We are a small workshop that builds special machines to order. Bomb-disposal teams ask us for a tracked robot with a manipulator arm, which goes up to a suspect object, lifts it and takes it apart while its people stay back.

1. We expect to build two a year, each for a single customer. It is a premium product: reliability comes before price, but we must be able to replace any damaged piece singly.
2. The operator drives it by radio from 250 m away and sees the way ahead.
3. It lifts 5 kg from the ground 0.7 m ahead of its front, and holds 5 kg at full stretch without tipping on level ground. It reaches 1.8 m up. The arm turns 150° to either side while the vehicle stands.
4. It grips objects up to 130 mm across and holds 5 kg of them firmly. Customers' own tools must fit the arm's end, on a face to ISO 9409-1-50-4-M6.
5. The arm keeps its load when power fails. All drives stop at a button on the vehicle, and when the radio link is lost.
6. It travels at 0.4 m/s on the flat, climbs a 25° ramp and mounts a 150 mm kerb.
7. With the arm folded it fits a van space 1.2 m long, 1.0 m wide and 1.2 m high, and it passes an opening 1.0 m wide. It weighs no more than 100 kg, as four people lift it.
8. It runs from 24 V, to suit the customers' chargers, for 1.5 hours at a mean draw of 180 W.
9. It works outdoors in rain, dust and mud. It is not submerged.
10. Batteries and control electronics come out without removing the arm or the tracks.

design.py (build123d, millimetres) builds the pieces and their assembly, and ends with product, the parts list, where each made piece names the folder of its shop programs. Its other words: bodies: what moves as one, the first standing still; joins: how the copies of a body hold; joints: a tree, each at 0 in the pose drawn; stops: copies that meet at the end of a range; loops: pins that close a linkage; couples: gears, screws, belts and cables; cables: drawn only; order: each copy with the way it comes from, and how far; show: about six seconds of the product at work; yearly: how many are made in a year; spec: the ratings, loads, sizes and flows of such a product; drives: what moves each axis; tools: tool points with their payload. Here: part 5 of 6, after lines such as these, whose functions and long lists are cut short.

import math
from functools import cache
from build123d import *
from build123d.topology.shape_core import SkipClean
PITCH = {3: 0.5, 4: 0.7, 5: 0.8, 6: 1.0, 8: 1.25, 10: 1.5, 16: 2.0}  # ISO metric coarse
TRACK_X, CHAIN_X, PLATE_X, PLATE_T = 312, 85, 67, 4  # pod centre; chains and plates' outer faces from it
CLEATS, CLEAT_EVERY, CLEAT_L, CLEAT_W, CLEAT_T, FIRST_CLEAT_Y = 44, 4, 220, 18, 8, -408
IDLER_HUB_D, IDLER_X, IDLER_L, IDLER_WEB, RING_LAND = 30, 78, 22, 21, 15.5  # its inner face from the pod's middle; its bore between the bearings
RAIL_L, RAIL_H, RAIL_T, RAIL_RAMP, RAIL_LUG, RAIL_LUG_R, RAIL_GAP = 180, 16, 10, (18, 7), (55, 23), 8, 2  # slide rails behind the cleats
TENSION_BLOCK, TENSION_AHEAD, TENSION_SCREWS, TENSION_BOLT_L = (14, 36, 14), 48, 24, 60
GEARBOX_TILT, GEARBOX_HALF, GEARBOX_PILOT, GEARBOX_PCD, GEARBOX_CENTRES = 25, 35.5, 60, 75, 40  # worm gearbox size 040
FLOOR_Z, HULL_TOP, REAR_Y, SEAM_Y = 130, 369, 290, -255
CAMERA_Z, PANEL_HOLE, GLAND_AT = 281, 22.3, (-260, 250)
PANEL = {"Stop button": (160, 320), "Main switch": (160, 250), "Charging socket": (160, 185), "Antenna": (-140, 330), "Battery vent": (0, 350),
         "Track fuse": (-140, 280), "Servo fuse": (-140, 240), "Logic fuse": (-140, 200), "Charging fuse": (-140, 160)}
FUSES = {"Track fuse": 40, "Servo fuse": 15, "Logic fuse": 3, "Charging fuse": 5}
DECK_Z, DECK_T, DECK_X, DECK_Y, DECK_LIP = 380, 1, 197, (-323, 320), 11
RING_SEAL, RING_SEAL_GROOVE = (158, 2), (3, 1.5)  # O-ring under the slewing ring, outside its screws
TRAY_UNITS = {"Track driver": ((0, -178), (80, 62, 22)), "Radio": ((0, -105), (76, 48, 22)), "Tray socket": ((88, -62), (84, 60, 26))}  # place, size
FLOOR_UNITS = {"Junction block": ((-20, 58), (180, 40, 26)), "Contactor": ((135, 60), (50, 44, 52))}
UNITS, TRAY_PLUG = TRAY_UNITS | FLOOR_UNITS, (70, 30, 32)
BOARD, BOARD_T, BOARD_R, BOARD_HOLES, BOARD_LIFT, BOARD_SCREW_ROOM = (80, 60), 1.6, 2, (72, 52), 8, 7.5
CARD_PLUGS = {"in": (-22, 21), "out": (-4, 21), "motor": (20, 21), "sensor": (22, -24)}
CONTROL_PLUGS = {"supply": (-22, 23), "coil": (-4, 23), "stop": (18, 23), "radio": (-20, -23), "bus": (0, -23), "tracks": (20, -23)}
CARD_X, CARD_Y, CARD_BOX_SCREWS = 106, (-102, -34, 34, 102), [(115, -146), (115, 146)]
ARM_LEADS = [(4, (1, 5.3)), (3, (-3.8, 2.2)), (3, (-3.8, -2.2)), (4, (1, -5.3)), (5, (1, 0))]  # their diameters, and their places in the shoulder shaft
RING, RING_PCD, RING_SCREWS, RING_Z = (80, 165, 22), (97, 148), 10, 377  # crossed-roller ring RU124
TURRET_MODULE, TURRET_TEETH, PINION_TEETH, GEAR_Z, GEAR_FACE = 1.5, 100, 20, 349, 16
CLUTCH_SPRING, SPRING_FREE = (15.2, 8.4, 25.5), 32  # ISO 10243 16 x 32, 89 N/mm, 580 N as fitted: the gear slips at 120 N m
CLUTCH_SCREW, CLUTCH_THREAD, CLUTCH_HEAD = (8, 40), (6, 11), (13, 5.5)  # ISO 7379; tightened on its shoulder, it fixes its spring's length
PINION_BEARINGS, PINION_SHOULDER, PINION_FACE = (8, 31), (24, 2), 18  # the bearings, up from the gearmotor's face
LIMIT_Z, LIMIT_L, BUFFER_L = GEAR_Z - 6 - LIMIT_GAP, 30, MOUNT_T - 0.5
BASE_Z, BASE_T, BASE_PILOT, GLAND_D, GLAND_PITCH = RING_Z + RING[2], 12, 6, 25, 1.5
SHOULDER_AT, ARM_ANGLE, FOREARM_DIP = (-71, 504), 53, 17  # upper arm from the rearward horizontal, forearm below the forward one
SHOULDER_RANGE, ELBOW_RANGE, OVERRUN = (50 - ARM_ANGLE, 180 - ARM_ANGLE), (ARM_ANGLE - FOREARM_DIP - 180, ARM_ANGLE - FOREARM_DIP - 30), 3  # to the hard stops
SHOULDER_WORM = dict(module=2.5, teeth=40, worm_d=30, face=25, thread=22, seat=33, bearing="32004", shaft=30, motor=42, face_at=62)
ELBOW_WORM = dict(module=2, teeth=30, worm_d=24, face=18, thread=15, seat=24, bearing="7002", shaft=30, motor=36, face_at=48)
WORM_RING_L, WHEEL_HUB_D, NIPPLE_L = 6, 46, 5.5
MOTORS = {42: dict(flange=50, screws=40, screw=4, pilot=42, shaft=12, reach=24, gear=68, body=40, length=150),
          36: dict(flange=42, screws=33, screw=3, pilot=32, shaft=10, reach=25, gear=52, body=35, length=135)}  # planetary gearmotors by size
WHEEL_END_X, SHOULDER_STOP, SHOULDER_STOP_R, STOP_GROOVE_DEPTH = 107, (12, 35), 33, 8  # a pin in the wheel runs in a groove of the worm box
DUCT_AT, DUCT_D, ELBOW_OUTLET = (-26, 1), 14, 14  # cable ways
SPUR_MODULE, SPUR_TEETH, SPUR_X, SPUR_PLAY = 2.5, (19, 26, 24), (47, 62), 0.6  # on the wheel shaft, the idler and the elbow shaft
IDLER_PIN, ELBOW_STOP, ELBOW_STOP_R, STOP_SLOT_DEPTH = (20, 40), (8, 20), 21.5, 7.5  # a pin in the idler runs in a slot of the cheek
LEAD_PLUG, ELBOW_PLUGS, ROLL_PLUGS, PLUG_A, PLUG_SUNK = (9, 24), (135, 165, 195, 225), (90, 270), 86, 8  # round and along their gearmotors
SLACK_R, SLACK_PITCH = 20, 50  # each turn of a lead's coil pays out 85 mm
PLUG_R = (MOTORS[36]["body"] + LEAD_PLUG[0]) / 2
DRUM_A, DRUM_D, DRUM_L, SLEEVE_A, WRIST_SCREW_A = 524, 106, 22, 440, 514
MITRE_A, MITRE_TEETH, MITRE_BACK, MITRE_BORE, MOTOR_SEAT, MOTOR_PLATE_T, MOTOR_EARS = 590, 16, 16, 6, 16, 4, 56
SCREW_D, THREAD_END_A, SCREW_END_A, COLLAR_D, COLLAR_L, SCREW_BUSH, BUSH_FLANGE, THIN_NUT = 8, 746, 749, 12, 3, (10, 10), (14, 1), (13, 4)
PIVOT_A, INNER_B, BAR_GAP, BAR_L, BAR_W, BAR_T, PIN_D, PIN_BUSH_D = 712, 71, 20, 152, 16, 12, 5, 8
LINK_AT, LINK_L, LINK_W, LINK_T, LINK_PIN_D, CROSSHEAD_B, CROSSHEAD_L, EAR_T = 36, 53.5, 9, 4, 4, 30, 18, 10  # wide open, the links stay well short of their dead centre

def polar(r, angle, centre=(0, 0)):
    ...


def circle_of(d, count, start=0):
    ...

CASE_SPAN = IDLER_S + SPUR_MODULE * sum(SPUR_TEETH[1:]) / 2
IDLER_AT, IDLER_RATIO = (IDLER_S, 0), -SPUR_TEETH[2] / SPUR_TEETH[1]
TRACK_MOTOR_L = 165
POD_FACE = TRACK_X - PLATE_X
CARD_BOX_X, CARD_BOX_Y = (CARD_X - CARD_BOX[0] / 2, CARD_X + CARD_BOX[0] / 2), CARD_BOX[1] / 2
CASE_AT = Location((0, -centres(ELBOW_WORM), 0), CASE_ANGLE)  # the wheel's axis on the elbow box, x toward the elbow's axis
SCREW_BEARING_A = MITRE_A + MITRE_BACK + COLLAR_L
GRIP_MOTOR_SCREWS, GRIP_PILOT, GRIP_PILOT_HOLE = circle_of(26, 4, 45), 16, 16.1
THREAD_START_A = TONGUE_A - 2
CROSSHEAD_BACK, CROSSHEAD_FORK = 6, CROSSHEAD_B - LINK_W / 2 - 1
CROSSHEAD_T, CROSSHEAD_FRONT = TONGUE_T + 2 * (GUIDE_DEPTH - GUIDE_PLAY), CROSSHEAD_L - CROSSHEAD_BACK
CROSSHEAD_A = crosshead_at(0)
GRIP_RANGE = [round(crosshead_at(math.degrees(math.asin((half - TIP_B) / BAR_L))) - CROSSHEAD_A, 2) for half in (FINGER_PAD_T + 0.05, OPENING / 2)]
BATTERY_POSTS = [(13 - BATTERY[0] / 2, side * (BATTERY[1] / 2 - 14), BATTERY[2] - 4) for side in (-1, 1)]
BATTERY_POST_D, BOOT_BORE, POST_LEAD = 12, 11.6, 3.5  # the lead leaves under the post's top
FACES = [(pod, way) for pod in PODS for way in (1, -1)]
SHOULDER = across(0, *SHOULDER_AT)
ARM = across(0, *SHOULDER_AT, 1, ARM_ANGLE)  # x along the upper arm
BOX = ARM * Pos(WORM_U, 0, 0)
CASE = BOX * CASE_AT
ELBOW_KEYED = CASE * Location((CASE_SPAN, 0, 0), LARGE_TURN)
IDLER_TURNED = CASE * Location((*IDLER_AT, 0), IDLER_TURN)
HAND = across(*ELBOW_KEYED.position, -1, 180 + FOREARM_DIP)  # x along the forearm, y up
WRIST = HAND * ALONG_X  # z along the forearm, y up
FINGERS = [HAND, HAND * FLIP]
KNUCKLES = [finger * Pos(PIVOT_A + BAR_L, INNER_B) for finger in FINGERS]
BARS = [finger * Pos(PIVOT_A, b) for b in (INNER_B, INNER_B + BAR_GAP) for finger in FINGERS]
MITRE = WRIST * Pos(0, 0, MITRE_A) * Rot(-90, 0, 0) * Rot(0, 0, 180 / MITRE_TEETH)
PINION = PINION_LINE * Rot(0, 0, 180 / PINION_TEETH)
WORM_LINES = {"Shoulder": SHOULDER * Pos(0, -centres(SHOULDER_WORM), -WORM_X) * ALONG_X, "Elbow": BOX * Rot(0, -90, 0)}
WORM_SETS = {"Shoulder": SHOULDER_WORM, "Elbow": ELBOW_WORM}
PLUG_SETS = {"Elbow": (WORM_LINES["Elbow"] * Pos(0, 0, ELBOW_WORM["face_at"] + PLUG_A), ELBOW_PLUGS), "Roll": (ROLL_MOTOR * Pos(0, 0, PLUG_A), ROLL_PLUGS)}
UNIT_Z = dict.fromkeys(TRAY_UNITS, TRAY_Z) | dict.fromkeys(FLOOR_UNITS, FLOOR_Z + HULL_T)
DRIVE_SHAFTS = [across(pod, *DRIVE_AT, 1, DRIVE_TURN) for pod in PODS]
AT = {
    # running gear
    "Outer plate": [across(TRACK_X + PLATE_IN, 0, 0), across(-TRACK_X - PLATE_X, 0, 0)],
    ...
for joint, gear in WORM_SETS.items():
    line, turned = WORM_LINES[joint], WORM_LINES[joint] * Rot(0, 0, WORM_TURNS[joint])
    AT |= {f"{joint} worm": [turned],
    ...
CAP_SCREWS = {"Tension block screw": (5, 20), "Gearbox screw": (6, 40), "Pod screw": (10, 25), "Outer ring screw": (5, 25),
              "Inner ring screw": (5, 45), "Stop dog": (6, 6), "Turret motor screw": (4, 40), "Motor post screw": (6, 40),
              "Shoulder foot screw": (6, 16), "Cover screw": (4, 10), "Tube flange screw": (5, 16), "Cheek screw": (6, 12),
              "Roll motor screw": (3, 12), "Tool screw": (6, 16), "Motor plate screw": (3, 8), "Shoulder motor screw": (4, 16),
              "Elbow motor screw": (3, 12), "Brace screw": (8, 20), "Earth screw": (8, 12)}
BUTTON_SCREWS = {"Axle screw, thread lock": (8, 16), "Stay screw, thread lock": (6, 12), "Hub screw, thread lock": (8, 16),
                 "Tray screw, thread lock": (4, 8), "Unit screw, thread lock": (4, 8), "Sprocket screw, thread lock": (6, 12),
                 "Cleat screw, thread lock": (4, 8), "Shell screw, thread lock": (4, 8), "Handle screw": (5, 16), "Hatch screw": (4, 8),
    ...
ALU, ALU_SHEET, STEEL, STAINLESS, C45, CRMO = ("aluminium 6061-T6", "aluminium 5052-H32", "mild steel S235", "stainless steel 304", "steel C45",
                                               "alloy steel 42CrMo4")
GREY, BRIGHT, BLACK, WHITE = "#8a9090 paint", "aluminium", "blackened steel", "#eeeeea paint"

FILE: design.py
MADE = [
    (ALU_SHEET, GREY, "Hull floor", "Nose", "Left side", "Right side", "Hatch", "Belly plate", "Tail brace", "Pack stop"),
    (ALU_SHEET, GREY, "Outer plate", "Inner plate"),
    (STEEL, "zinc steel", "Tension block"),
    (C45, "zinc steel", "Axle"),
    (C45, "steel", "Drive shaft"),
    (C45, BLACK, "Idler", "Rear idler", "Drive sprocket", "Turret gear", "Turret pinion", "Idler sleeve"),
    (CRMO, "steel", "Shoulder shaft", "Shoulder worm", "Elbow worm", "Shoulder worm ring", "Elbow worm ring"),
    ("case-hardening steel 16MnCr5", "steel", "Wheel shaft", "Elbow idler", "Elbow shaft"),
    (STAINLESS, "stainless steel", "Deck", "Left wall", "Right wall", "Left lid", "Right lid", "Shoulder hub", "Upper tube", "Tube flange", "Elbow hub",
     "Forearm tube", "Lead screw", "Finger link"),
    (ALU, BRIGHT, "Axle spacer", "Stay", "Drive flange", "Sprocket hub", "Cross bar", "Deck frame", "Turret motor plate", "Motor post", "Turret base",
     "Shoulder cheek", "Worm box", "Worm box cover", "Hub plug", "Gripper body", "Gripper motor plate", "Inner bar",
     "Outer bar", "Clutch hub", "Pressure ring", "Wheel spacer", "Pinion housing"),
    ("aluminium 7075-T6", BRIGHT, "Cleat", "Wrist flange", "Fingertip"),
    (ALU, "nickel", "Elbow box", "Elbow cheek", "Elbow case"),
    (ALU, WHITE, "Wrist housing", "Palm plate", "Knuckle"),
    (ALU_SHEET, BRIGHT, "Battery box", "Battery strap", "Electronics tray", "Card lid"),
    ("PA12", "grey plastic", "Card box"),
    ("phosphor bronze", WHITE, "Crosshead"),
    ("acetal (POM)", "white plastic", "Pod spacer"),
    ("acetal (POM)", "black plastic", "Slide rail"),
    ("acetal (POM)", "#f4efdc plastic", "Left slot plate", "Right slot plate"),
    ("rubber NR", "#38383a rubber", "Cleat pad", "Finger pad"),
    ("rubber EPDM", "black rubber", "Belly gasket", "Card gasket", "Case gasket"),
    ("foam", "black foam", "Hatch gasket", "Battery pad", "Battery liner", "Strap pad", "Shaft collar"),
    ("FR4", "green", "Control board", "Servo card"),
]


def thread(male, d, pitch, start, end):
    return {"male": male, "d": d, "pitch": pitch, "from": list(start), "to": list(end)}


def unit(name, finish, grams, material="steel", **more):
    return {"bought": name, "finish": finish, "material": material, "grams": grams, **more}


def gearmotor(joint, name, grams, shaft_grams):
    return {f"{joint} gearmotor": unit(name, "black paint", grams), f"{joint} gearmotor shaft": unit(name, "steel", shaft_grams)}


def bearing(piece, name, grams=None):
    return {f"{piece} bearing {ring} ring": unit(name, "steel", round(share * grams)) if grams else {"bought": name}
            for ring, share in (("inner", 0.35), ("outer", 0.65))}


def panel_unit(name, finish, grams):
    return unit(name, finish, grams, "PA6", threads=[thread(True, 22, 1, (0, 0, 0), (0, 0, -12))])


TRACK_DRIVE = "worm gear motor size 040, 24 V 250 W, 40:1, 24 N m at 70 rpm, with encoder, 2 N m power-off brake and suppression"
GRIP_DRIVE = "planetary gear motor 32 mm, 24 V 25 W, 35:1, 1.3 N m at 190 rpm, with encoder and suppression"
TRACK_CHAIN = "roller chain ISO 606 08B-1, 12.7 mm pitch, 176 links, bent lug on every fourth"
CAMERA = "colour camera 12 V 1 W, M22 barrel"
SLEWING_RING = "sealed crossed roller slewing bearing RU124, 80 x 165 x 22"
TRAY_CONNECTOR = "keyed modular connector, 24 V, 8 ways of 40 A, 42 of 5 A and 2 coax"
PACK_CONNECTOR = "keyed two-pole battery connector, 24 V 80 A"
SLIP_RING = "through-bore slip ring 17 x 37, 6 ways of 2 A"
BOUGHT = {
    **{name: {"bought": f"ISO4762 M{d}x{length}", "finish": "zinc steel"} for name, (d, length) in CAP_SCREWS.items()},
    **{name: {"bought": f"ISO7380 M{d}x{length}", "finish": "zinc steel"} for name, (d, length) in BUTTON_SCREWS.items()},
    **{name: {"bought": size} for name, size in {
        "Tension screw": f"ISO4017 M6x{TENSION_BOLT_L}", "Axle washer": "ISO7089 M8", "Rail nut": "ISO4032 M5", "Tension nut": "ISO4032 M6", "Slot plate nut": "ISO4032 M3",
        "Pack socket nut": "ISO4032 M3", "Floor unit nut": "ISO4032 M4", "Ring seal": f"ORING {RING_SEAL[0]}x{RING_SEAL[1]}",
        "Pod washer": "ISO7089 M10", "Deck nut": "CLINCH M6", "Plate nut": "CLINCH M5", "Hatch nut": "CLINCH M4",
        "Belly nut": "CLINCH M4", "Unit nut": "CLINCH M4", "Cable gland": "GLAND M16", "Card insert": "INSERT M3x4",
        "Gland nut": "ISO4035 M16x1.5", "Tray foot": "STANDOFF M4x10", "Board standoff": "STANDOFF M3x8", "Plate washer": "ISO7089 M12", "Brace nut": "ISO7040 M8",
        "Home magnet": "MAGNET 6x3", "Cheek dowel": "ISO2338 5x16", "Tool dowel": "ISO2338 6x16", "Screw nut, thread lock": "ISO4035 M8",
        "Gearhead screw": "ISO10642 M3x8"}.items()},
    "Palm pin": {"bought": "ISO2338 5x22", "finish": BLACK}, "Knuckle pin": {"bought": "ISO2338 5x24", "finish": BLACK},
    **bearing("Idler", "sealed ball bearing 6901-2RS, 12 x 24 x 6", 11), **bearing("Roll", "BEARING 6805"),
    **bearing("Shoulder", "sealed ball bearing 6006-2RS, 30 x 55 x 13", 116), **bearing("Elbow", "sealed ball bearing 16006-2RS, 30 x 55 x 9", 85),
    **bearing("Shoulder worm", "tapered roller bearing 32004, 20 x 42 x 15", 98), **bearing("Elbow worm", "angular contact ball bearing 7002, 15 x 32 x 9", 31),
    **bearing("Screw", "angular contact ball bearing 708, 8 x 22 x 7", 12), **bearing("Pinion", "sealed ball bearing 6904-2RS, 20 x 37 x 9", 37),
    "Track gearbox": unit(TRACK_DRIVE, BRIGHT, 1900, "aluminium", threads=[
        thread(False, 6, 1, (x, y, side * GEARBOX_HALF), (x, y, side * (GEARBOX_HALF - 11))) for side in (1, -1) for x, y in circle_of(GEARBOX_PCD, 4, 45)]),
    "Track gearbox cap": unit(TRACK_DRIVE, "black plastic", 10, "PA6"),
    "Track motor": unit(TRACK_DRIVE, "black paint", 2100),
    "Track gearbox output": unit(TRACK_DRIVE, "steel", 270),
    **gearmotor("Turret", "planetary gear motor 42 mm, 24 V 60 W, 353:1, 13 N m at 17 rpm, with encoder, 0.4 N m brake and suppression", 900, 30),
    **gearmotor("Shoulder", "planetary gear motor 42 mm, 24 V 150 W, 113:1, 14 N m at 62 rpm, with encoder, 0.4 N m brake and suppression", 1060, 30),
    **gearmotor("Elbow", "planetary gear motor 36 mm, 24 V 90 W, 93:1, 6.6 N m at 71 rpm, with encoder, 0.1 N m brake and suppression", 670, 22),
    **gearmotor("Roll", "planetary gear motor 36 mm, 24 V 20 W, 531:1, 8 N m at 8 rpm, with encoder, 0.05 N m brake and suppression", 530, 22),
    "Gripper gearhead": unit(GRIP_DRIVE, "black paint", 150, threads=[thread(False, 3, 0.5, (x, y, 0), (x, y, 6)) for x, y in GRIP_MOTOR_SCREWS]),
    "Gripper motor": unit(GRIP_DRIVE, "zinc steel", 130),
    "Gripper motor shaft": unit(GRIP_DRIVE, "steel", 5),
    "Mitre gear": unit("mitre bevel gear, module 1, 16 teeth, 6 mm D bore, hardened", "steel", 9),
    "Slewing outer ring": unit(SLEWING_RING, "steel", 1450), "Slewing inner ring": unit(SLEWING_RING, "steel", 1160),
    "Slip ring stator": unit(SLIP_RING, "black plastic", 40, "PA6"), "Slip ring rotor": unit(SLIP_RING, "black plastic", 15, "PA6"),
    "Left chain": unit(TRACK_CHAIN + ", lugs to the right", BLACK, 1650), "Right chain": unit(TRACK_CHAIN + ", lugs to the left", BLACK, 1650),
    # The worm wheels are supplied bored and keywayed, the shoulder's with the hole for its stop pin.
    "Shoulder wheel": unit("throated worm wheel, module 2.5, 40 teeth, for a 30 mm one-start worm, aluminium bronze", "bronze", 1550, "aluminium bronze"),
    "Elbow wheel": unit("throated worm wheel, module 2, 30 teeth, for a 24 mm one-start worm, aluminium bronze", "bronze", 480, "aluminium bronze"),
    "Needle bearing": unit("drawn cup needle roller bearing HK2012, 20 x 26 x 12", "steel", 14),
    **{name: unit(f"hardened dowel pin ISO 8734 {d} x {length}", "steel", grams)
       for name, (d, length), grams in (("Idler pin", IDLER_PIN, 97), ("Shoulder stop pin", SHOULDER_STOP, 31), ("Elbow stop pin", ELBOW_STOP, 8),
                                        ("Link pin", (LINK_PIN_D, BAR_T), 1.2), ("Crosshead pin", (LINK_PIN_D, EAR_T), 1))},
    "Shoulder worm shim": unit("shim ring DIN 988 30 x 42 x 0.5", "steel", 3), "Elbow worm shim": unit("shim ring DIN 988 22 x 32 x 0.5", "steel", 2),
    "Shoulder worm circlip": unit("circlip DIN 472 42", BLACK, 5, "spring steel", flexible=True),
    "Elbow worm circlip": unit("circlip DIN 472 32", BLACK, 2, "spring steel", flexible=True),
    "Grease nipple": unit("grease nipple DIN 71412 A M6", "zinc steel", 3, threads=[thread(True, 6, 1, (0, 0, 0), (0, 0, -NIPPLE_L))]),
    "Clutch lining": unit("moulded friction lining ring 128 x 112.5 x 1.5", "#4a4038 plastic", 8, "bakelite"),
    "Clutch spring": unit(f"die spring ISO 10243 16 x {SPRING_FREE}, extra heavy, 89 N/mm, {SPRING_FREE} mm free", "yellow paint", 17, "spring steel"),
    "Clutch screw, thread lock": unit("shoulder screw ISO 7379 8 x 40, M6, 12.9", BLACK, 23, threads=[
        thread(True, CLUTCH_THREAD[0], PITCH[CLUTCH_THREAD[0]], (0, 0, -CLUTCH_SCREW[1]), (0, 0, -CLUTCH_SCREW[1] - CLUTCH_THREAD[1]))]),
    "Hatch spacer": unit("spacer 8 x 4.3 x 2", "stainless steel", 0.6),
    "Lead grommet": unit("slit multi-cable grommet for a 30 mm hole, five leads of 3 to 5 mm, IP66", "black rubber", 6, "rubber EPDM"),
    "Wire seal": unit("three-wire sealing plug for an 8 mm hole, IP67", "black rubber", 0.5, "silicone"),
    "Sensor magnet": unit("encoder magnet 6 x 3, neodymium, magnetised diametrically", "nickel", 0.6),
    **{name: unit("split cable gland M25 for leads with plugs, IP66", "black plastic", 16, "PA6", threads=[thread(True, GLAND_D, GLAND_PITCH, (0, 0, 0), (0, 0, -9))])
       for name in ("Turret gland", "Card gland")},
    "Card gland nut": unit("gland nut M25x1.5", "black plastic", 3, "PA6", threads=[thread(False, GLAND_D, GLAND_PITCH, (0, 0, 0), (0, 0, 5))]),
    "Mouth bush": unit("nylon cable bush for an 18 mm hole", "black plastic", 1, "PA6"),
    **{name: unit("keyed in-line connector 9 mm, 24 V, 2 ways of 7 A and 6 of 2 A", "black plastic", 4, "PA6") for name in ("Lead plug", "Lead socket")},
    "Motor plug": unit("keyed plug 9 mm, 24 V, 2 ways of 7 A and 6 of 2 A", "black plastic", 4, "PA6"),
    **{f"{joint} plug tie": unit("cable tie 8 mm", "white plastic", 2, "PA6", flexible=True) for joint in PLUG_SETS},
    "Wire tie": unit("cable tie 4 mm", "black plastic", 0.6, "PA6", flexible=True),
    "Home switch": unit("Hall home switch 5 mm, 5 V, potted", "stainless steel", 3),
    "Handle": unit("bow handle 158 mm, four holes", "black plastic", 100, "PA6-GF30"),
    **{name: unit("washer ISO 7093 M8, 24 x 2", "zinc steel", 6) for name in ("Hub washer", "Brace washer")},
    "Drive key": unit("parallel key DIN 6885 A 6 x 6 x 160", "steel", 45),
    "Shoulder hub key": unit("parallel key DIN 6885 A 8 x 7 x 63", "steel", 27), "Shoulder wheel key": unit("parallel key DIN 6885 B 8 x 7 x 50", "steel", 22),
    "Elbow wheel key": unit("parallel key DIN 6885 A 8 x 7 x 36", "steel", 15), "Elbow hub key": unit("parallel key DIN 6885 B 8 x 7 x 20", "steel", 9),
    **{name: unit(f"circlip DIN 471 {d}", BLACK, grams, "spring steel", flexible=True)
       for name, d, grams in (("Shaft circlip", 30, 4), ("Roll circlip", 25, 2), ("Pinion circlip", 20, 1.3))},
    "Screw bush": unit("flanged sintered bronze bush 8 x 10 x 11", "bronze", 2, "sintered bronze"),
    "Bar bush": unit("sintered bronze bush 5 x 8 x 12", "bronze", 2.5, "sintered bronze"),
    "Deck seal": unit("O-ring cord 3 mm, EPDM 70", "black rubber", 15, "rubber EPDM"),
    "Turret buffer": unit("steel stop bolt M6 with urethane-coated head 10 x 7", "black rubber", 4, threads=[thread(True, 6, 1, (0, 0, 0), (0, 0, -BUFFER_L))]),
    "Switch nut": unit("lock nut M8x1", "stainless steel", 3, threads=[thread(False, 8, 1, (0, 0, 0), (0, 0, 4))]),
    "Limit switch": unit("inductive limit switch M8x1, 5 to 30 V", "stainless steel", 12, threads=[thread(True, 8, 1, (0, 0, 0), (0, 0, -LIMIT_L))]),
    "Angle sensor": unit("magnetic absolute angle encoder 22 mm, 5 V, potted", "black plastic", 12, "PA6"),
    "Battery": unit("sealed lead-acid battery 12 V 18 Ah", "black plastic", 5000, "ABS"),
    "Track driver": unit("two-channel motor driver 24 V, 2 x 30 A, with encoder inputs and brake outputs", "black paint", 130, "aluminium"),
    "Radio": unit("radio modem and video link 12 V 5 W, 300 m", "grey paint", 120, "aluminium"),
    "Contactor": unit("DC contactor 24 V 80 A, coil 24 V 4 W", "black plastic", 250, "PA6"),
    "Junction block": unit("terminal block with power bars, 80 A, and two coax couplers", "grey plastic", 140, "PA6"),
    "Tray socket": unit(TRAY_CONNECTOR, "black plastic", 90, "PA6"), "Tray plug": unit(TRAY_CONNECTOR, "grey plastic", 70, "PA6"),
    "Pack socket": unit(PACK_CONNECTOR, "red plastic", 25, "PC"), "Pack plug": unit(PACK_CONNECTOR, "red plastic", 25, "PC"),
    "Pack fuse": unit("covered in-line holder with 60 A main fuse, 32 V", "black plastic", 30, "PA6"),
    "Post boot": unit("insulating boot for an M5 battery post", "black rubber", 2, "rubber EPDM"),
    "Pack strap": unit("sewn polyester webbing strap 25 mm with pull loop", "black fabric", 30, "fabric", flexible=True),
    **{name: panel_unit(f"sealed panel fuse holder 22 mm with {amps} A fuse, 32 V", "black plastic", 25) for name, amps in FUSES.items()},
    "Drain plug": panel_unit("drain plug M22 with one-way valve and side outlets at its seat", "black plastic", 8),
    "Camera": panel_unit(CAMERA, "chrome", 40), "Camera lens": unit(CAMERA, "black glass", 1, "glass"),
    "Stop button": panel_unit("emergency stop button 22 mm, latching, 24 V 3 A", "red plastic", 45),
    "Main switch": panel_unit("key isolator switch 22 mm, 24 V 80 A", "black plastic", 70),
    "Charging socket": panel_unit("charging socket 22 mm with cap, 30 V 5 A", "black plastic", 25),
    "Antenna": panel_unit("half-wave whip antenna on a right-angle 22 mm bulkhead mount", "black plastic", 45),
    "Battery vent": panel_unit("breather plug M22 with membrane, for battery rooms", "black plastic", 8),
    "Panel nut": unit("panel nut M22x1", "black plastic", 3, "PA6", threads=[thread(False, 22, 1, (0, 0, 0), (0, 0, 5))]),
}
PIECES = {name: {"folder": name.lower().replace(" ", "_"), "material": material, "finish": finish} for material, finish, *names in MADE for name in names}
PIECES["Lead screw"]["threads"] = [thread(True, SCREW_D, PITCH[SCREW_D], (0, 0, THREAD_END_A), (0, 0, THREAD_START_A))]
PIECES["Crosshead"]["threads"] = [thread(False, SCREW_D, PITCH[SCREW_D], (-CROSSHEAD_BACK, 0, 0), (CROSSHEAD_FRONT, 0, 0))]


# ================================================================ bodies and joints
def every(*names):
    """All copies of those pieces; a name with its number stands for that copy."""
    return [copy for name in names for copy in ([f"{name}-{k + 1}" for k in range(len(AT[name]))] if name in AT else [name])]


def place_of(copy):
    name, _, number = copy.rpartition("-")
    return AT[name][int(number) - 1]


def where(test, *names):
    return [copy for copy in every(*names) if test(place_of(copy).position)]


def point(place):
    return [round(v, 3) for v in place.position]


def way_of(place, local=(0, 0, 1)):
    return [round(v, 6) + 0.0 for v in (place * Pos(local)).position - place.position]


def hinge(name, on_body, moves, place, **more):
    return {"name": name, "type": "hinge", "on": on_body, "moves": moves, "at": point(place), "axis": way_of(place), **more}


def in_pod(side, *names):
    return where(lambda p: p.X * side > 0, *names)


def in_turret(*names):
    return where(lambda p: p.Z > DECK_Z, *names)


SIDES = {"left": 1, "right": -1}
IDLERS = every("Idler", "Rear idler")
CHAINS = every("Left chain", "Right chain")
PLUGS = {joint: [copy for half in ("Lead plug", "Lead socket") for copy in every(half)[some]]
         for joint, some in (("Elbow", slice(len(ELBOW_PLUGS))), ("Roll", slice(len(ELBOW_PLUGS), None)))}
BODIES = {
    "hull": [],
    **{f"{name} track": in_pod(side, "Track gearbox output", "Drive shaft", "Drive key", "Sprocket hub", "Drive sprocket",
                               "Sprocket screw, thread lock", "Hub washer", "Hub screw, thread lock") for name, side in SIDES.items()},
    **{f"idler {k + 1}": [idler, *[f"Idler bearing outer ring-{2 * k + n}" for n in (1, 2)]] for k, idler in enumerate(IDLERS)},
    "turret pinion": every("Turret pinion", "Pinion bearing inner ring", "Pinion circlip", "Turret gearmotor shaft"),
    "turret": every("Slewing inner ring", "Inner ring screw", "Clutch hub", "Clutch lining", "Turret gear", "Pressure ring", "Clutch spring", "Clutch screw, thread lock",
                    "Stop dog", "Turret base", "Earth screw", "Turret gland", "Left wall", "Right wall", "Left lid", "Right lid", "Shell screw, thread lock", "Left slot plate",
                    "Right slot plate", "Slot plate screw", "Slot plate nut", "Card box", "Card box screw", "Card insert", "Card screw", "Card gasket", "Card lid",
                    "Card lid screw", "Shaft collar", "Lead grommet", "Card gland", "Card gland nut", "Shoulder cheek", "Worm box", "Shoulder foot screw", "Worm box cover",
                    "Cover screw", "Shoulder bearing outer ring", "Angle sensor-1", "Grease nipple-1", "Shoulder worm ring", "Shoulder worm shim",
                    "Shoulder worm circlip", "Shoulder worm bearing outer ring", "Shoulder gearmotor", "Shoulder motor screw") + in_turret("Servo card"),
    "shoulder worm": every("Shoulder worm", "Shoulder worm bearing inner ring", "Shoulder gearmotor shaft"),
    "upper arm": every("Shoulder hub", "Shoulder shaft", "Shoulder bearing inner ring", "Shoulder hub key", "Shoulder wheel key", "Shoulder wheel", "Shoulder stop pin",
                       "Shaft circlip-1", "Shaft circlip-2", "Sensor magnet-1", "Mouth bush-1", "Upper tube", "Tube flange", "Tube flange screw", "Elbow box",
                       "Elbow cheek", "Cheek screw", "Cheek dowel", "Idler pin", "Case gasket", "Elbow case", "Case screw", "Elbow bearing outer ring", "Angle sensor-2",
                       "Grease nipple-2", "Elbow worm ring", "Elbow worm shim", "Elbow worm circlip", "Elbow worm bearing outer ring", "Elbow gearmotor",
                       "Elbow motor screw", "Motor plug-1", "Elbow plug tie") + PLUGS["Elbow"],
    "elbow worm": every("Elbow worm", "Elbow worm bearing inner ring", "Elbow gearmotor shaft"),
    "elbow wheel": every("Wheel shaft", "Elbow wheel", "Wheel spacer", "Elbow wheel key", "Sensor magnet-2", "Elbow bearing inner ring-1", "Elbow bearing inner ring-2"),
    "elbow idler": every("Elbow idler", "Needle bearing", "Elbow stop pin"),
    "forearm": every("Elbow hub", "Elbow shaft", "Hub plug", "Elbow hub key", "Shaft circlip-3", "Mouth bush-2", "Elbow bearing inner ring-3", "Elbow bearing inner ring-4",
                     "Forearm tube", "Wrist housing", "Wrist screw", "Roll bearing outer ring", "Slip ring stator", "Home switch", "Roll gearmotor", "Roll motor screw",
                     "Motor plug-2", "Roll plug tie") + PLUGS["Roll"],
    "hand": every("Wrist flange", "Roll bearing inner ring", "Roll circlip", "Home magnet", "Wire seal", "Slip ring rotor", "Roll gearmotor shaft", "Gripper body", "Tool screw",
                  "Tool dowel", "Rim screw", "Screw bearing outer ring", "Screw bush", "Gripper motor plate", "Gripper gearhead", "Gripper motor", "Gearhead screw",
                  "Motor plate screw", "Wire tie", "Palm plate", "Palm screw", "Palm pin"),
    "gripper pinion": every("Mitre gear-2", "Gripper motor shaft"),
    "lead screw": every("Lead screw", "Mitre gear-1", "Screw bearing inner ring", "Screw nut, thread lock"),
    "crosshead": every("Crosshead", "Crosshead pin"),
}
ACROSS = [1, 0, 0]

JOINTS = [
    *[hinge(f"{name} track", "hull", f"{name} track", at) for name, at in zip(SIDES, DRIVE_SHAFTS)],
    *[hinge(f"idler {k + 1}", "hull", f"idler {k + 1}", place_of(idler), axis=ACROSS) for k, idler in enumerate(IDLERS)],
    hinge("turret", "hull", "turret", Pos(0, 0, RING_Z + RING[2] / 2), range=[-170, 170]),
    hinge("turret pinion", "hull", "turret pinion", PINION * Pos(0, 0, PINION_BEARINGS[1])),
    hinge("shoulder", "turret", "upper arm", SHOULDER, range=list(SHOULDER_RANGE)),
    hinge("shoulder worm", "turret", "shoulder worm", WORM_LINES["Shoulder"]),
    hinge("elbow", "upper arm", "forearm", ELBOW_KEYED, range=list(ELBOW_RANGE)),
    hinge("elbow idler", "upper arm", "elbow idler", IDLER_TURNED * Pos(0, 0, sum(SPUR_X) / 2)),
    hinge("elbow wheel", "upper arm", "elbow wheel", CASE),
    hinge("elbow worm", "upper arm", "elbow worm", WORM_LINES["Elbow"]),
    hinge("wrist roll", "forearm", "hand", WRIST * Pos(0, 0, DRUM_A), range=[-180, 180]),
    {**hinge("grip", "hand", "crosshead", WRIST * Pos(0, 0, CROSSHEAD_A), range=GRIP_RANGE), "type": "slide"},
    hinge("lead screw", "hand", "lead screw", WRIST * Pos(0, 0, SCREW_BEARING_A)),
    hinge("gripper pinion", "hand", "gripper pinion", MITRE * Pos(0, 0, MITRE_BACK)),
]
LOOPS = []
for k, finger in enumerate(("upper", "lower")):
    inner, outer, knuckle, link = (f"{finger} {part}" for part in ("inner bar", "outer bar", "finger", "link"))
    BODIES |= {inner: [f"Inner bar-{k + 1}", f"Bar bush-{2 * k + 1}", f"Bar bush-{2 * k + 2}", f"Link pin-{k + 1}"],
               outer: [f"Outer bar-{k + 1}", f"Bar bush-{2 * k + 5}", f"Bar bush-{2 * k + 6}"],
               knuckle: [f"Knuckle-{k + 1}", f"Fingertip-{k + 1}", f"Fingertip screw-{2 * k + 1}", f"Fingertip screw-{2 * k + 2}", f"Knuckle pin-{k + 1}",
                         f"Knuckle pin-{k + 3}", f"Finger pad-{2 * k + 1}", f"Finger pad-{2 * k + 2}"],
               link: [f"Finger link-{k + 1}"]}
    JOINTS += [hinge(inner, "hand", inner, BARS[k]), hinge(outer, "hand", outer, BARS[k + 2]), hinge(knuckle, inner, knuckle, KNUCKLES[k]),
               hinge(link, "crosshead", link, AT["Finger link"][k])]
    LOOPS += [{"between": [outer, knuckle], "at": point(KNUCKLES[k] * Pos(0, BAR_GAP)), "axis": ACROSS},
              {"between": [link, inner], "at": point(BARS[k] * Pos(LINK_AT, 0)), "axis": ACROSS}]


def on_chain(idler, *names):
    """The copy of those pieces that lies in the idler's plane."""
    return where(lambda p: abs(p.X - place_of(idler).position.X) < IDLER_L, *names)[0]


COUPLES = [
    *[{"follows": f"idler {k + 1}", "drive": "left track" if place_of(idler).position.X > 0 else "right track",
       "between": [idler, on_chain(idler, "Drive sprocket")], "belt": on_chain(idler, *CHAINS)} for k, idler in enumerate(IDLERS)],
    {"follows": "turret pinion", "drive": "turret", "ratio": -TURRET_TEETH / PINION_TEETH, "between": ["Turret pinion-1", "Turret gear-1"]},
    {"follows": "shoulder worm", "drive": "shoulder", "ratio": -SHOULDER_WORM["teeth"], "between": ["Shoulder worm-1", "Shoulder wheel-1"]},
    {"follows": "elbow idler", "drive": "elbow", "ratio": IDLER_RATIO, "between": ["Elbow idler-1", "Elbow shaft-1"]},
    {"follows": "elbow wheel", "drive": "elbow idler", "ratio": -SPUR_TEETH[1] / SPUR_TEETH[0], "between": ["Wheel shaft-1", "Elbow idler-1"]},
    {"follows": "elbow worm", "drive": "elbow wheel", "ratio": -ELBOW_WORM["teeth"], "between": ["Elbow worm-1", "Elbow wheel-1"]},
    {"follows": "lead screw", "drive": "grip", "ratio": -360 / PITCH[SCREW_D], "between": ["Lead screw-1", "Crosshead-1"]},
    {"follows": "gripper pinion", "drive": "lead screw", "ratio": -1, "between": ["Mitre gear-2", "Mitre gear-1"]},
]
# The worms run in synthetic worm-gear grease (polyglycol, NLGI 1), as do the elbow's spur gears. They pass three eighths of their gearmotor's torque, the M8 screw a quarter.
# The gripper has its full current both ways: undoing a grip takes half the torque that made it. It is zeroed on its open stop, slowly and at a third of that current.
# Each brake sits on its motor's own shaft, ahead of the gearhead, and closes without power; at rest both arm worms also lock by themselves.
DRIVES = [
    *[{"joint": f"{name} track", "by": [f"Track gearbox-{k + 1}", f"Track gearbox output-{k + 1}"], "rated": 24, "peak": 55, "speed": 420, "brake": True}
      for k, name in enumerate(SIDES)],
    {"joint": "turret", "by": ["Turret gearmotor-1", "Turret gearmotor shaft-1"], "rated": 60, "peak": 100, "speed": 20, "brake": True},
    {"joint": "shoulder", "by": ["Shoulder gearmotor-1", "Shoulder gearmotor shaft-1"], "rated": 210, "peak": 290, "speed": 9, "brake": True},
    {"joint": "elbow", "by": ["Elbow gearmotor-1", "Elbow gearmotor shaft-1"], "rated": 85, "peak": 120, "speed": 11, "brake": True},
    {"joint": "wrist roll", "by": ["Roll gearmotor-1", "Roll gearmotor shaft-1"], "rated": 8, "peak": 12, "speed": 45, "brake": True},
    {"joint": "grip", "by": ["Gripper gearhead-1", "Gripper motor shaft-1"], "rated": 1550, "peak": 2000, "speed": 4},
]


def joined(how, firsts, seconds):
    seconds = seconds * len(firsts) if len(seconds) == 1 else seconds
    return [[a, b, how] for a, b in zip(firsts, seconds, strict=True)]


def at_plate(plate, name):
    return where(lambda p: abs(p.X - place_of(plate).position.X) < 2 * RAIL_T, name)


# The arm's other machined faces (tube flange, cheeks, worm box cover, wrist spigot, gripper base and motor plate) are bedded in a flange sealant that stays soft.
JOINS = [
    # TIG, all round; the reliefs between the hull's lips are welded shut and ground flush under the deck's seal, and are drawn open
    *joined("weld", every("Nose", "Left side", "Right side", "Tail brace"), ["Hull floor-1"]), *joined("weld", every("Left side", "Right side"), ["Nose-1"]),
    *joined("weld", every("Pack stop"), ["Hatch-1"]),
    *joined("weld", every("Left lid", "Right lid", "Upper tube", "Tube flange", "Forearm tube", "Battery strap"),
            every("Left wall", "Right wall", "Shoulder hub", "Upper tube", "Elbow hub", "Battery box")),
    *joined("press", in_pod(1, "Deck nut"), ["Left side-1"]), *joined("press", in_pod(-1, "Deck nut"), ["Right side-1"]),
    *joined("press", every("Hatch nut", "Belly nut"), ["Hull floor-1"]),
    *joined("press", every("Idler bearing outer ring"), [idler for idler in IDLERS for _ in range(2)]),
    *[join for plate in every("Outer plate", "Inner plate") for join in joined("press", at_plate(plate, "Plate nut"), [plate])],
    *[join for joint in WORM_SETS for join in joined("press", every(f"{joint} worm bearing inner ring-1"), every(f"{joint} worm"))],
    *joined("press", every("Tray foot")[:4] + every("Unit nut", "Board standoff"), ["Electronics tray-1"]),
    *joined("press", every("Tray foot")[4:], ["Battery box-1"]), *joined("press", every("Card insert"), ["Card box-1"]),
    *joined("press", every("Shoulder bearing outer ring"), every("Shoulder cheek", "Worm box")),
    *joined("press", every("Elbow bearing outer ring"), 2 * every("Elbow cheek")),
    *joined("press", every("Roll bearing outer ring"), ["Wrist housing-1"]),
    *joined("press", every("Pinion bearing outer ring"), ["Pinion housing-1"]), *joined("press", every("Pinion bearing inner ring"), ["Turret pinion-1"]),
    *joined("press", every("Wire seal", "Lead grommet"), every("Wrist flange", "Gripper body", "Card box")),
    *joined("press", every("Cheek dowel", "Idler pin"), ["Elbow box-1"]), *joined("press", every("Needle bearing", "Elbow stop pin"), ["Elbow idler-1"]),
    *joined("press", every("Shoulder wheel", "Elbow wheel", "Shoulder stop pin", "Mouth bush"), every("Shoulder shaft", "Wheel shaft", "Shoulder wheel", "Shoulder shaft", "Elbow shaft")),
    *joined("press", every("Screw bearing outer ring", "Screw bush"), ["Gripper body-1"]),
    *joined("press", every("Hub plug", "Tool dowel", "Screw bearing inner ring"), every("Elbow hub", "Wrist flange", "Lead screw")),
    *joined("press", every("Bar bush"), [bar for bar in every("Inner bar", "Outer bar") for _ in range(2)]),
    *joined("press", every("Knuckle pin"), 2 * every("Knuckle")),
    *joined("press", every("Crosshead pin", "Link pin"), every("Crosshead", "Crosshead", "Inner bar")),
    # retaining compound
    *joined("glue", every("Slip ring rotor", "Mitre gear"), every("Wrist flange", "Lead screw", "Gripper motor shaft")),
    *joined("glue", every("Shoulder hub", "Elbow hub", "Hub plug", "Wheel spacer", "Home switch"),
            every("Shoulder shaft", "Elbow shaft", "Elbow shaft", "Wheel shaft", "Wrist housing")),
    *joined("glue", every("Screw nut, thread lock"), ["Lead screw-1"]),
    # a bearing grade of medium strength, put into the far ring's bore; it cures before the box is greased
    *[join for joint in WORM_SETS for join in joined("glue", every(f"{joint} worm bearing inner ring-2"), every(f"{joint} worm"))],
    *[join for plate in every("Palm plate") for join in joined("glue", every("Palm pin"), [plate])],
    # adhesives
    *joined("glue", every("Cleat pad", "Finger pad"), every("Cleat") + [tip for tip in every("Fingertip") for _ in range(2)]),
    *joined("glue", every("Clutch lining", "Shaft collar"), every("Clutch hub", "Pressure ring", "Card box")),
    *[join for side in every("Left side", "Right side") for join in joined("glue", every("Cross bar"), [side])],  # polyurethane, which seals them too
    *joined("glue", every("Deck"), every("Deck frame")),  # bedded in polyurethane all round its edge, the slewing ring and the frame's windows
    *joined("glue", every("Battery pad", "Battery liner", "Strap pad", "Pack fuse"), every("Pack stop", "Battery box", "Battery box", "Battery strap", "Battery-1")),
    *joined("glue", every("Hatch gasket", "Hatch spacer"), ["Hatch-1"]),
    *joined("glue", every("Angle sensor", "Sensor magnet", "Home magnet"), every("Worm box cover", "Elbow case-2", "Shoulder shaft", "Wheel shaft", "Wrist flange")),
    *joined("press", every("Post boot"), [battery for battery in every("Battery") for _ in BATTERY_POSTS]),
    *joined("press", every("Motor plug"), every("Elbow gearmotor", "Roll gearmotor")),
    *joined("tie", 2 * every("Pack strap"), every("Battery")),
    *joined("tie", every("Wire tie"), every("Gripper gearhead")),
    *[join for joint in PLUG_SETS for join in joined("tie", [*PLUGS[joint], f"{joint} gearmotor-1"], every(f"{joint} plug tie"))],
]


# ================================================================ order of assembly
LEFT, RIGHT, FRONT, REAR, ABOVE, BELOW = [1, 0, 0], [-1, 0, 0], [0, -1, 0], [0, 1, 0], [0, 0, 1], [0, 0, -1]


def put(copies, way=None, travel=0, **more):
    step = {"put": every(*copies) if isinstance(copies, list) else every(copies), **more}
    return {**step, "from": list(way), "travel": travel} if way else step


def back(way):
    return [-v for v in way]


def fit(copies, travel, sign=1):
    """Steps that bring each copy in along its own axis, those of one direction together."""
    ways = {}
    for copy in every(*copies) if isinstance(copies, list) else every(copies):
        ways.setdefault(tuple(way_of(place_of(copy), (0, 0, sign))), []).append(copy)
    return [put(some, way, travel) for way, some in ways.items()]


def screws(*copies):
    names = {copy.rpartition("-")[0] for copy in every(*copies)}
    return fit(list(copies), max((CAP_SCREWS | BUTTON_SCREWS).get(name, (0, 8))[1] for name in names) + 2)


def group(name, *steps):
    return {"group": name, "steps": list(steps)}


def rings(piece, *numbers):
    return [f"{piece} bearing {ring} ring-{k}" for k in numbers for ring in ("inner", "outer")]


def clip_on(copy):
    return put(copy, in_place="opened")


def pod_face(pod, way):
    """Steps that fit all that lies outside one side plate."""
    here = lambda *names: where(lambda p: 0 < (p.X - pod) * way < CLEAT_L / 2, *names)
    out, number = [way, 0, 0], FACES.index((pod, way)) + 1
    steps = [*screws(*here("Gearbox screw", "Stay screw, thread lock")), put(here("Axle spacer"), out, 35),
             group(f"tensioner {number}", put(here("Tension screw")), put(here("Tension nut"), REAR, 55), put(here("Tension block"), REAR, 50)),
             put(f"@tensioner {number}", out, 30), *screws(*here("Tension block screw"))]
    for idler in here("Idler", "Rear idler"):
        k = IDLERS.index(idler) + 1
        steps += [group(f"idler {k}", put(idler), put(rings("Idler", 2 * k - 1), back(out), 8), put(f"Idler sleeve-{k}", out, 18), put(rings("Idler", 2 * k), out, 8)),
                  put(f"@idler {k}", out, 24)]
    return [*steps, put(here("Axle washer"), out, 5), *screws(*here("Axle screw, thread lock")),
            group(f"sprocket {number}", put(f"Sprocket hub-{number}"), put(here("Drive sprocket"), back(out), 52), *screws(*here("Sprocket screw, thread lock"))),
            put(f"@sprocket {number}", out, 58), put(here("Hub washer"), out, 5), *screws(*here("Hub screw, thread lock"))]


def cleat_screws(side):
    """Each screw goes in between two cleats, and from inside through its lug."""
    runs = {}
    for copy in in_pod(side, "Cleat screw, thread lock"):
        runs.setdefault(tuple(tuple(way_of(place_of(copy), move)) for move in ((0, 0, 9), (0, 18, 0), (0, 0, -40))), []).append(copy)
    return [put(some, path=[list(move) for move in path]) for path, some in runs.items()]


def side_plate(plate, inward):
    return group(plate, put(plate), *fit(at_plate(plate, "Plate nut"), 4), put(at_plate(plate, "Slide rail"), inward, 5),
                 *screws(*at_plate(plate, "Rail screw, thread lock")), *fit(at_plate(plate, "Rail nut"), 8))


def pod(name, side):
    number, out, x = 1 if side > 0 else 2, [side, 0, 0], side * TRACK_X
    inner, outer = (f"Drive flange-{FACES.index((x, way)) + 1}" for way in (-side, side))
    handles, washers = in_pod(side, "Handle"), in_pod(side, "Plate washer")
    outer_washers = [copy for copy in washers if abs(place_of(copy).position.X) > TRACK_X]
    return [
        side_plate(f"Inner plate-{number}", out), side_plate(f"Outer plate-{number}", back(out)),
        group(f"{name} drive shaft", put(f"Drive shaft-{number}"), *fit(f"Drive key-{number}", 8)),
        group(f"{name} pod", put(f"@Inner plate-{number}"), put([copy for copy in washers if copy not in outer_washers], out, 5),
              put(in_pod(side, "Axle", "Stay"), out, 42), put(inner, out, 10),
              put(in_pod(side, "Track gearbox", "Track gearbox cap", "Track motor", "Track gearbox output"), out, 10),
              put(f"@{name} drive shaft", out, 190), *pod_face(x, -side)),
        put(in_pod(side, "Pod spacer"), out, 55), put(f"@{name} pod", out, 60), put(in_pod(side, "Pod washer", "Brace washer"), out, 5),
        *screws(*in_pod(side, "Pod screw", "Brace screw")), *fit(in_pod(side, "Brace nut"), 13),
        put(outer_washers, out, 42), put(outer, out, 62), put(f"@Outer plate-{number}", out, 50), *pod_face(x, side), put(handles, out, 10), *screws(*in_pod(side, "Handle screw")),
        *[put(chain, in_place="wound") for chain in in_pod(side, *CHAINS)],
        put(in_pod(side, "Cleat"), out, CLEAT_L), *cleat_screws(side), put(in_pod(side, "Cleat pad"), out, CLEAT_L),
    ]


def worm_with_bearing(joint):
    """The press bears on the inner ring, and the worm stands on the anvil with its far end."""
    return group(f"{joint.lower()} worm", put(f"{joint} worm"), put(rings(f"{joint} worm", 1), way_of(WORM_LINES[joint]), 32))


def worm_drive(joint):
    """The worm, with its near bearing on it, is screwed in past its wheel by hand; the ring, the shim and the circlip hold it, and the gearmotor only turns it."""
    gear, line = WORM_SETS[joint], WORM_LINES[joint]
    way = way_of(line)
    return [put(f"@{joint.lower()} worm", way, 2 * gear["face_at"], lead=round(math.pi * gear["module"], 4), at=point(line)),
            put(f"{joint} worm ring", way, 18), put(f"{joint} worm shim", way, 12), clip_on(f"{joint} worm circlip"),
            put([f"{joint} gearmotor", f"{joint} gearmotor shaft"], way, 28), *screws(f"{joint} motor screw")]


def plug_in(joint, way):
    return [put(PLUGS[joint], way, 80), put(f"{joint} plug tie", in_place="tied"), put(f"Motor plug-{list(PLUGS).index(joint) + 1}", way, 10)]


def radially(copy, way, travel):
    """A key is lifted into its seat, from that side."""
    return put(copy, path=[[4.5 * v for v in way_of(place_of(copy))], [travel * v for v in way]])


FORWARD, UP_ARM, HAND_UP = way_of(WRIST), way_of(ARM, (1, 0, 0)), way_of(HAND, (0, 1, 0))
HULL_STEPS = [
    *[group(f"{name} side", put(f"{name.title()} side"), *fit(in_pod(side, "Deck nut"), 6)) for name, side in SIDES.items()],
    group("floor", put("Hull floor"), put("Hatch nut", path=[[0, -40, 0], [0, 0, 250]]), put("Belly nut", ABOVE, 250)),
    put("@floor"), put("Nose", FRONT, 20), put("@left side", LEFT, 40), put("@right side", RIGHT, 40), put("Tail brace", BELOW, 10),
    *fit(["Camera", "Camera lens"], 36), *fit([*PANEL, "Drain plug"], 38), *fit("Cable gland", 10),
    *[put(nut, path=[way_of(place_of(nut), (0, 0, 40)), [-math.copysign(40, place_of(nut).position.X), 0, 0], [0, 0, 250]]) for nut in every("Panel nut")[1:]],
    *fit("Panel nut-1", 36),
    *[put(in_pod(side, "Gland nut"), path=[[-60 * side, 0, 0], [0, 0, 150]]) for side in SIDES.values()],
    group("battery box", put("Battery box"), put("Battery strap", ABOVE, 25), put(every("Tray foot")[4:], BELOW, 12),
          put(["Battery liner", "Strap pad"], REAR, 170)),
    put("@battery box", path=[[0, -30, 0], [0, 0, 250]]), *screws(*every("Tray screw, thread lock")[4:]), put("Cross bar", LEFT, 2 * POD_FACE),
    put(list(FLOOR_UNITS), path=[[0, 0, 120], [-30, 0, 0], [0, 0, 130]]), *screws("Floor unit screw"),
    put("Floor unit nut", path=[[0, 0, 120], [-30, 0, 0], [0, 0, 130]]),
    put("Pack socket", path=[[0, -30, 0], [0, 0, 120]]), *screws("Pack socket screw"), *fit("Pack socket nut", 8),
    *pod("left", 1), *pod("right", -1),
]
BELLY_STEPS = [
    group("electronics", put("Electronics tray"), put(every("Tray foot")[:4], ABOVE, 12), put(["Unit nut", "Board standoff"], BELOW, 10),
          put([*TRAY_UNITS, "Control board", "Servo card-1"], ABOVE, 10), *screws("Unit screw, thread lock", "Board screw"),
          put("Belly plate", BELOW, 10), *screws(*every("Tray screw, thread lock")[:4]), put("Tray plug", ABOVE, 15)),
    put("Belly gasket", BELOW, 5), put("@electronics", BELOW, 70), *screws("Belly screw"),
]
ELBOW_STEPS = [
    group("forearm", put("Elbow hub"), put("Forearm tube", FORWARD, 30), put("Hub plug", RIGHT, 12)),
    group("left cheek", put("Elbow cheek-1"), put(rings("Elbow", 1), RIGHT, 15), put(rings("Elbow", 3), RIGHT, 12), put(["Wheel shaft", "Elbow shaft"], LEFT, 100),
          put("Sensor magnet-2", RIGHT, 5), *fit(["Elbow wheel key", "Elbow hub key"], 8), put("Elbow wheel", RIGHT, 90), put("Wheel spacer", RIGHT, 45),
          put("@forearm", RIGHT, 95)),
    group("right cheek", put("Elbow cheek-2"), put(rings("Elbow", 2), LEFT, 15), put(rings("Elbow", 4), LEFT, 12)),
    group("right case", put("Elbow case-2"), put("Angle sensor-2", LEFT, 20)),
    group("elbow idler", put("Elbow idler"), put("Needle bearing", RIGHT, 18), put("Elbow stop pin", RIGHT, 15)),
    worm_with_bearing("Elbow"),
    group("elbow", put("Elbow box"), put(rings("Elbow worm", 2), back(UP_ARM), 85), *fit("Cheek dowel", 10), put("Idler pin", LEFT, 16), put("@left cheek", LEFT, 115),
          put("@right cheek", RIGHT, 20), *screws("Cheek screw"), clip_on("Shaft circlip-3"), put("Mouth bush-2", RIGHT, 10), put("@elbow idler", LEFT, 25),
          *worm_drive("Elbow"), *plug_in("Elbow", back(UP_ARM)), *fit("Grease nipple-2", 8), *fit("Case gasket", 20), put("Elbow case-1", LEFT, 20),
          put("@right case", RIGHT, 20), *screws("Case screw")),
]
ARM_STEPS = [
    *ELBOW_STEPS,
    group("shoulder shaft", put("Shoulder shaft"), put("Sensor magnet-1", RIGHT, 5), *fit("Shoulder hub key", 8)),
    group("shoulder cheek", put("Shoulder cheek"), put(rings("Shoulder", 1), RIGHT, 15)),
    group("worm box", put("Worm box"), put(rings("Shoulder", 2), LEFT, 15), put(rings("Shoulder worm", 2), REAR, 115), *fit("Grease nipple-1", 8)),
    group("shoulder wheel", put("Shoulder wheel"), put("Shoulder stop pin", LEFT, 27)),
    group("worm box cover", put("Worm box cover"), put("Angle sensor-1", RIGHT, 5)),
    worm_with_bearing("Shoulder"),
    group("arm", put("Shoulder hub"), put("Upper tube", UP_ARM, 30), put("Tube flange", UP_ARM, 10), put("@shoulder shaft", RIGHT, 100),
          put("@shoulder cheek", LEFT, 22), clip_on("Shaft circlip-1"), put("@worm box", RIGHT, 80), *[radially(key, RIGHT, 66) for key in every("Shoulder wheel key")],
          put("@shoulder wheel", RIGHT, 66), clip_on("Shaft circlip-2"), *worm_drive("Shoulder"), put("@worm box cover", RIGHT, 18),
          *screws("Cover screw"), put("@elbow", UP_ARM, 160),
          *[put(in_pod(side, "Tube flange screw"), path=[[-18 * v for v in UP_ARM], [120 * side, 0, 0]]) for side in SIDES.values()]),
]
TURRET_STEPS = [
    *ARM_STEPS,
    group("turret", put("Turret base"), put("Turret gland", ABOVE, 10), *screws("Earth screw"), put("@arm", ABOVE, 10), *screws("Shoulder foot screw")),
    group("clutch hub", put("Clutch hub"), put("Clutch lining-1", BELOW, 12)),
    group("pressure ring", put("Pressure ring"), put("Clutch lining-2", ABOVE, 5), *screws("Stop dog")),
    group("pinion", put("Pinion housing"), put(rings("Pinion", 2), ABOVE, 12), put("Turret pinion", ABOVE, 40), put(rings("Pinion", 1), BELOW, 20),
          clip_on("Pinion circlip")),
    group("turret drive", put("Turret motor plate"), put("Turret buffer", ABOVE, 8), put("Limit switch", BELOW, 10), put("Switch nut", BELOW, 26),
          put("@pinion", BELOW, 35), put(["Turret gearmotor", "Turret gearmotor shaft"], BELOW, 28), *screws("Turret motor screw")),
    group("deck", put("Deck frame"), put("Deck seal", BELOW, 5), put("Deck", ABOVE, 15), put("Ring seal", ABOVE, 6), put(["Slewing outer ring", "Slewing inner ring"], ABOVE, 10),
          *screws("Outer ring screw"), put("@clutch hub", BELOW, 60), put("@turret", ABOVE, 10), *screws("Inner ring screw"), put("Turret gear", BELOW, 12),
          put("@pressure ring", BELOW, 12), put("Clutch spring", BELOW, 5), *fit("Clutch screw, thread lock", 53), put("Motor post", BELOW, 10),
          put("@turret drive", BELOW, 55), *screws("Motor post screw")),
    put("@deck", ABOVE, 230), *screws("Deck screw"),
    group("cards", put("Card box"), put("Card insert", ABOVE, 140), put(in_turret("Servo card"), ABOVE, 140), *screws("Card screw"), put("Shaft collar", RIGHT, 14)),
    put("@cards", LEFT, 12), *screws("Card box screw"), put("Mouth bush-1", path=[[20, 0, 0], [0, 0, 60]]), put("Lead grommet", path=[[12, 0, 0], [0, 0, 65]]),
    *fit("Card gland", 12), *fit("Card gland nut", 8), put("Card gasket", ABOVE, 5), put("Card lid", ABOVE, 5), *screws("Card lid screw"),
    *[step for name, side in SIDES.items() for step in (
        group(f"{name} shell", put(f"{name.title()} wall"), put(f"{name.title()} lid", ABOVE, 25), put(f"{name.title()} slot plate", BELOW, 190),
              *screws(*in_pod(side, "Slot plate screw")), put(in_pod(side, "Slot plate nut"), path=[[8 * side, 0, 0], [0, 0, -190]])),
        put(f"@{name} shell", ABOVE, 190))],
    *screws("Shell screw, thread lock"),
]
HAND_STEPS = [
    group("wrist", put("Wrist housing"), put(rings("Roll", 2), FORWARD, 20), put("Home switch", FORWARD, 36), put(["Wrist flange"], FORWARD, 105), put(["Tool dowel", "Home magnet"], FORWARD, 12),
          put(rings("Roll", 1), back(FORWARD), 64), clip_on("Roll circlip"), put(["Slip ring stator", "Slip ring rotor"], back(FORWARD), 40),
          put(["Roll gearmotor", "Roll gearmotor shaft"], back(FORWARD), 28), *screws("Roll motor screw"), *plug_in("Roll", back(FORWARD))),
    put("@wrist", FORWARD, 240), *screws("Wrist screw", "Rim screw"), *fit("Wire seal-1", 12),
    group("lead screw", put("Lead screw"), put(rings("Screw", 1), FORWARD, 140), put("Mitre gear-1", back(FORWARD), 12)),
    group("gripper drive", put("Gripper motor plate"), put(["Gripper gearhead", "Gripper motor", "Gripper motor shaft"], HAND_UP, 16),
          *screws("Gearhead screw"), put("Mitre gear-2", back(HAND_UP), 12)),
    *[group(f"inner bar {k}", put(f"Inner bar-{k}"), *fit([f"Bar bush-{2 * k - 1}", f"Bar bush-{2 * k}"], 14),
            put(f"Finger link-{k}", way_of(FINGERS[k - 1], (0, -1, 0)), 20), put(f"Link pin-{k}", LEFT, 14)) for k in (1, 2)],
    *[group(f"outer bar {k}", put(f"Outer bar-{k}"), *fit([f"Bar bush-{2 * k + 3}", f"Bar bush-{2 * k + 4}"], 14)) for k in (1, 2)],
    group("gripper", put("Gripper body"), put("Screw bush", FORWARD, 12), put("@lead screw", back(FORWARD), 210), put("Screw nut, thread lock-1", FORWARD, 60),
          put("Palm plate-1", RIGHT, 10), put("Palm pin", RIGHT, 24),
          *[put(f"@{bar} bar {k}", LEFT, 20) for bar in ("inner", "outer") for k in (1, 2)],
          put("Crosshead", FORWARD, 170), put("Crosshead pin", LEFT, 14), put("Screw nut, thread lock-2", FORWARD, 12), put("Palm plate-2", LEFT, 10), *screws("Palm screw"),
          put("Knuckle", FORWARD, 22), *fit("Knuckle pin", 26), put("Fingertip", FORWARD, 25), *screws("Fingertip screw"),
          put("Finger pad", LEFT, 26)),
    put("@gripper", FORWARD, 12), *screws("Tool screw"), *fit("Wire seal-2", 9), put("@gripper drive", HAND_UP, 16), *screws("Motor plate screw"),
    put("Wire tie", in_place="tied"),
]
ORDER = [
    *HULL_STEPS, *TURRET_STEPS, *HAND_STEPS, *BELLY_STEPS,
    group("battery pack", put("Battery-1"), put("Battery-2", RIGHT, 10), put("Pack strap", in_place="tied"), put("Pack fuse", FRONT, 5), put("Post boot", ABOVE, 20)),
    put("@battery pack", REAR, 230), put("Pack plug", path=[[-20, 0, 0], [0, 40, 0]]),
    group("hatch", put("Hatch"), put("Pack stop", FRONT, 5), put(["Hatch spacer", "Battery pad"], FRONT, 5), put("Hatch gasket", FRONT, 30)),
    put("@hatch", REAR, 35), *screws("Hatch screw"),
]


# ================================================================ cables
def cable(d, finish, *legs):
    """legs: (body, place, corners...). Every corner is rounded to a little over three diameters."""
    path = [(body, (place * Pos(corner)).position) for body, place, *some in legs for corner in some]
    ways = [(b[1] - a[1]).normalized() for a, b in zip(path, path[1:])]
    marks = [(*path[0], ways[0])]
    for (body, corner), come, go in zip(path[1:], ways, ways[1:]):
        lead = 3.2 * d * math.tan(math.radians(come.get_angle(go)) / 2)
        marks += [(body, corner - come * lead, come), (body, corner + go * lead, go)] if lead > 1 else [(body, corner, go)]
    marks.append((*path[-1], ways[-1]))
    marks = [b for a, b in zip([None, *marks], marks) if a is None or (a[1] - b[1]).length > 0.5]
    return {"d": d, "finish": finish, "through": [[body, [round(v, 2) for v in at], [round(v, 4) for v in way]] for body, at, way in marks]}


WORLD = Location()


def terminal(name, x, side):
    (x0, y0), (_, width, height) = UNITS[name]
    return x0 + x, y0 + side * (width / 2 - 7), UNIT_Z[name] + height


def plug(copy, name):
    return tuple((place_of(copy) * Pos(*(CARD_PLUGS | CONTROL_PLUGS)[name], BOARD_T)).position)


def over(start, z):
    return [start, (*start[:2], z)]


def arch(d, finish, start, end, z, body="hull"):
    return cable(d, finish, (body, WORLD, *over(start, z), *over(end, z)[::-1]))


def block(x, side):
    """A terminal of the junction block, on its front (-1) or rear (1) strip."""
    return terminal("Junction block", x - UNITS["Junction block"][0][0], side)


def from_post(finish, number, *route):
    """A lead of the battery pack, from the lug under that boot."""
    return cable(6, finish, ("hull", AT["Post boot"][number], (0, 6, -POST_LEAD), (0, 25.5, -POST_LEAD)), ("hull", WORLD, *route))


def to_panel(d, finish, x, name, run=None, behind=34):
    (lane, z), start = PANEL[name], block(x, 1)
    return cable(d, finish, ("hull", WORLD, *over(start, run or z), (lane, start[1], run or z), (lane, 200, z), (lane, REAR_Y - behind, z)))


def track_cable(side, x):
    at = AT["Track motor"][0 if side > 0 else 1]
    return cable(8, BLACK_LEAD, ("hull", WORLD, *over(block(x, -1), GLAND_AT[1]), (side * 150, 0, GLAND_AT[1]), (side * 150, *GLAND_AT), (side * TRACK_X, *GLAND_AT)),
                 ("hull", at, (130, 0, TRACK_MOTOR_L - 14), (29, 0, TRACK_MOTOR_L - 14)))


def slack(far, turns, start):
    """A coil along a tube, toward a gearmotor's plugs; it opens from the tube's axis."""
    last, lead = 8 * turns + 2, lambda k: 2 * max(0, k) ** 2
    return [(*polar(SLACK_R * min(1, k / 4), start + 45 * k), far - SLACK_PITCH * k / 8 + lead(4 - k) - lead(k + 2 - last)) for k in range(last + 1)]


def to_plug(body, joint, number, far, turns):
    """Through its coil to that pair of plugs, or to the gearmotor's own."""
    at, angles = PLUG_SETS[joint]
    own = number == len(angles)
    end, z = ((0, 0), MOTORS[36]["length"] - PLUG_A - PLUG_SUNK) if own else (polar(PLUG_R, angles[number]), 0)
    start = 360 * (number + 1) / (len(angles) + 1) - 180
    return body, at, *slack(far, turns, start), (*end, 80), (*end, z + LEAD_PLUG[1])


def from_socket(joint, number):
    at, angles = PLUG_SETS[joint]
    return at, *[(*polar(PLUG_R, angles[number]), -LEAD_PLUG[1] - z) for z in (0, 8)]


def up_the_arm(finish, start, number):
    """From a servo card through the grommet and the shoulder shaft to its plug in the upper tube."""
    d, (ahead, aside) = ARM_LEADS[number]
    return cable(d, finish, ("turret", WORLD, *over(start, SHOULDER_AT[1] + 2 * aside)), ("turret", ARM, (ahead, aside, CARD_X - 14), (ahead, aside, CARD_BOX_X[0] - 2)),
                 ("upper arm", ARM, (ahead, aside, ahead)), to_plug("upper arm", "Elbow", number, 310, 2))


def through_duct(number, aside, lane, *beyond):
    """From a socket on the elbow's gearmotor through the elbow box into the right case."""
    window, y = (CASE_AT * Pos(IDLER_AT)).position.X, DUCT_AT[1] + aside
    return [("upper arm", *from_socket("Elbow", number)), ("upper arm", BOX, (-66, y, DUCT_AT[0] + lane), (window + lane, y, DUCT_AT[0] + lane), (window + lane, y, -CASE_LANE)), *beyond]


def through_elbow(aside, number):
    """Across the right case and through the elbow shaft to its plug in the forearm."""
    return ("upper arm", CASE, (CASE_SPAN, aside, -CASE_LANE)), ("forearm", HAND, (0, -aside, 0)), to_plug("forearm", "Roll", number, 275, 3)
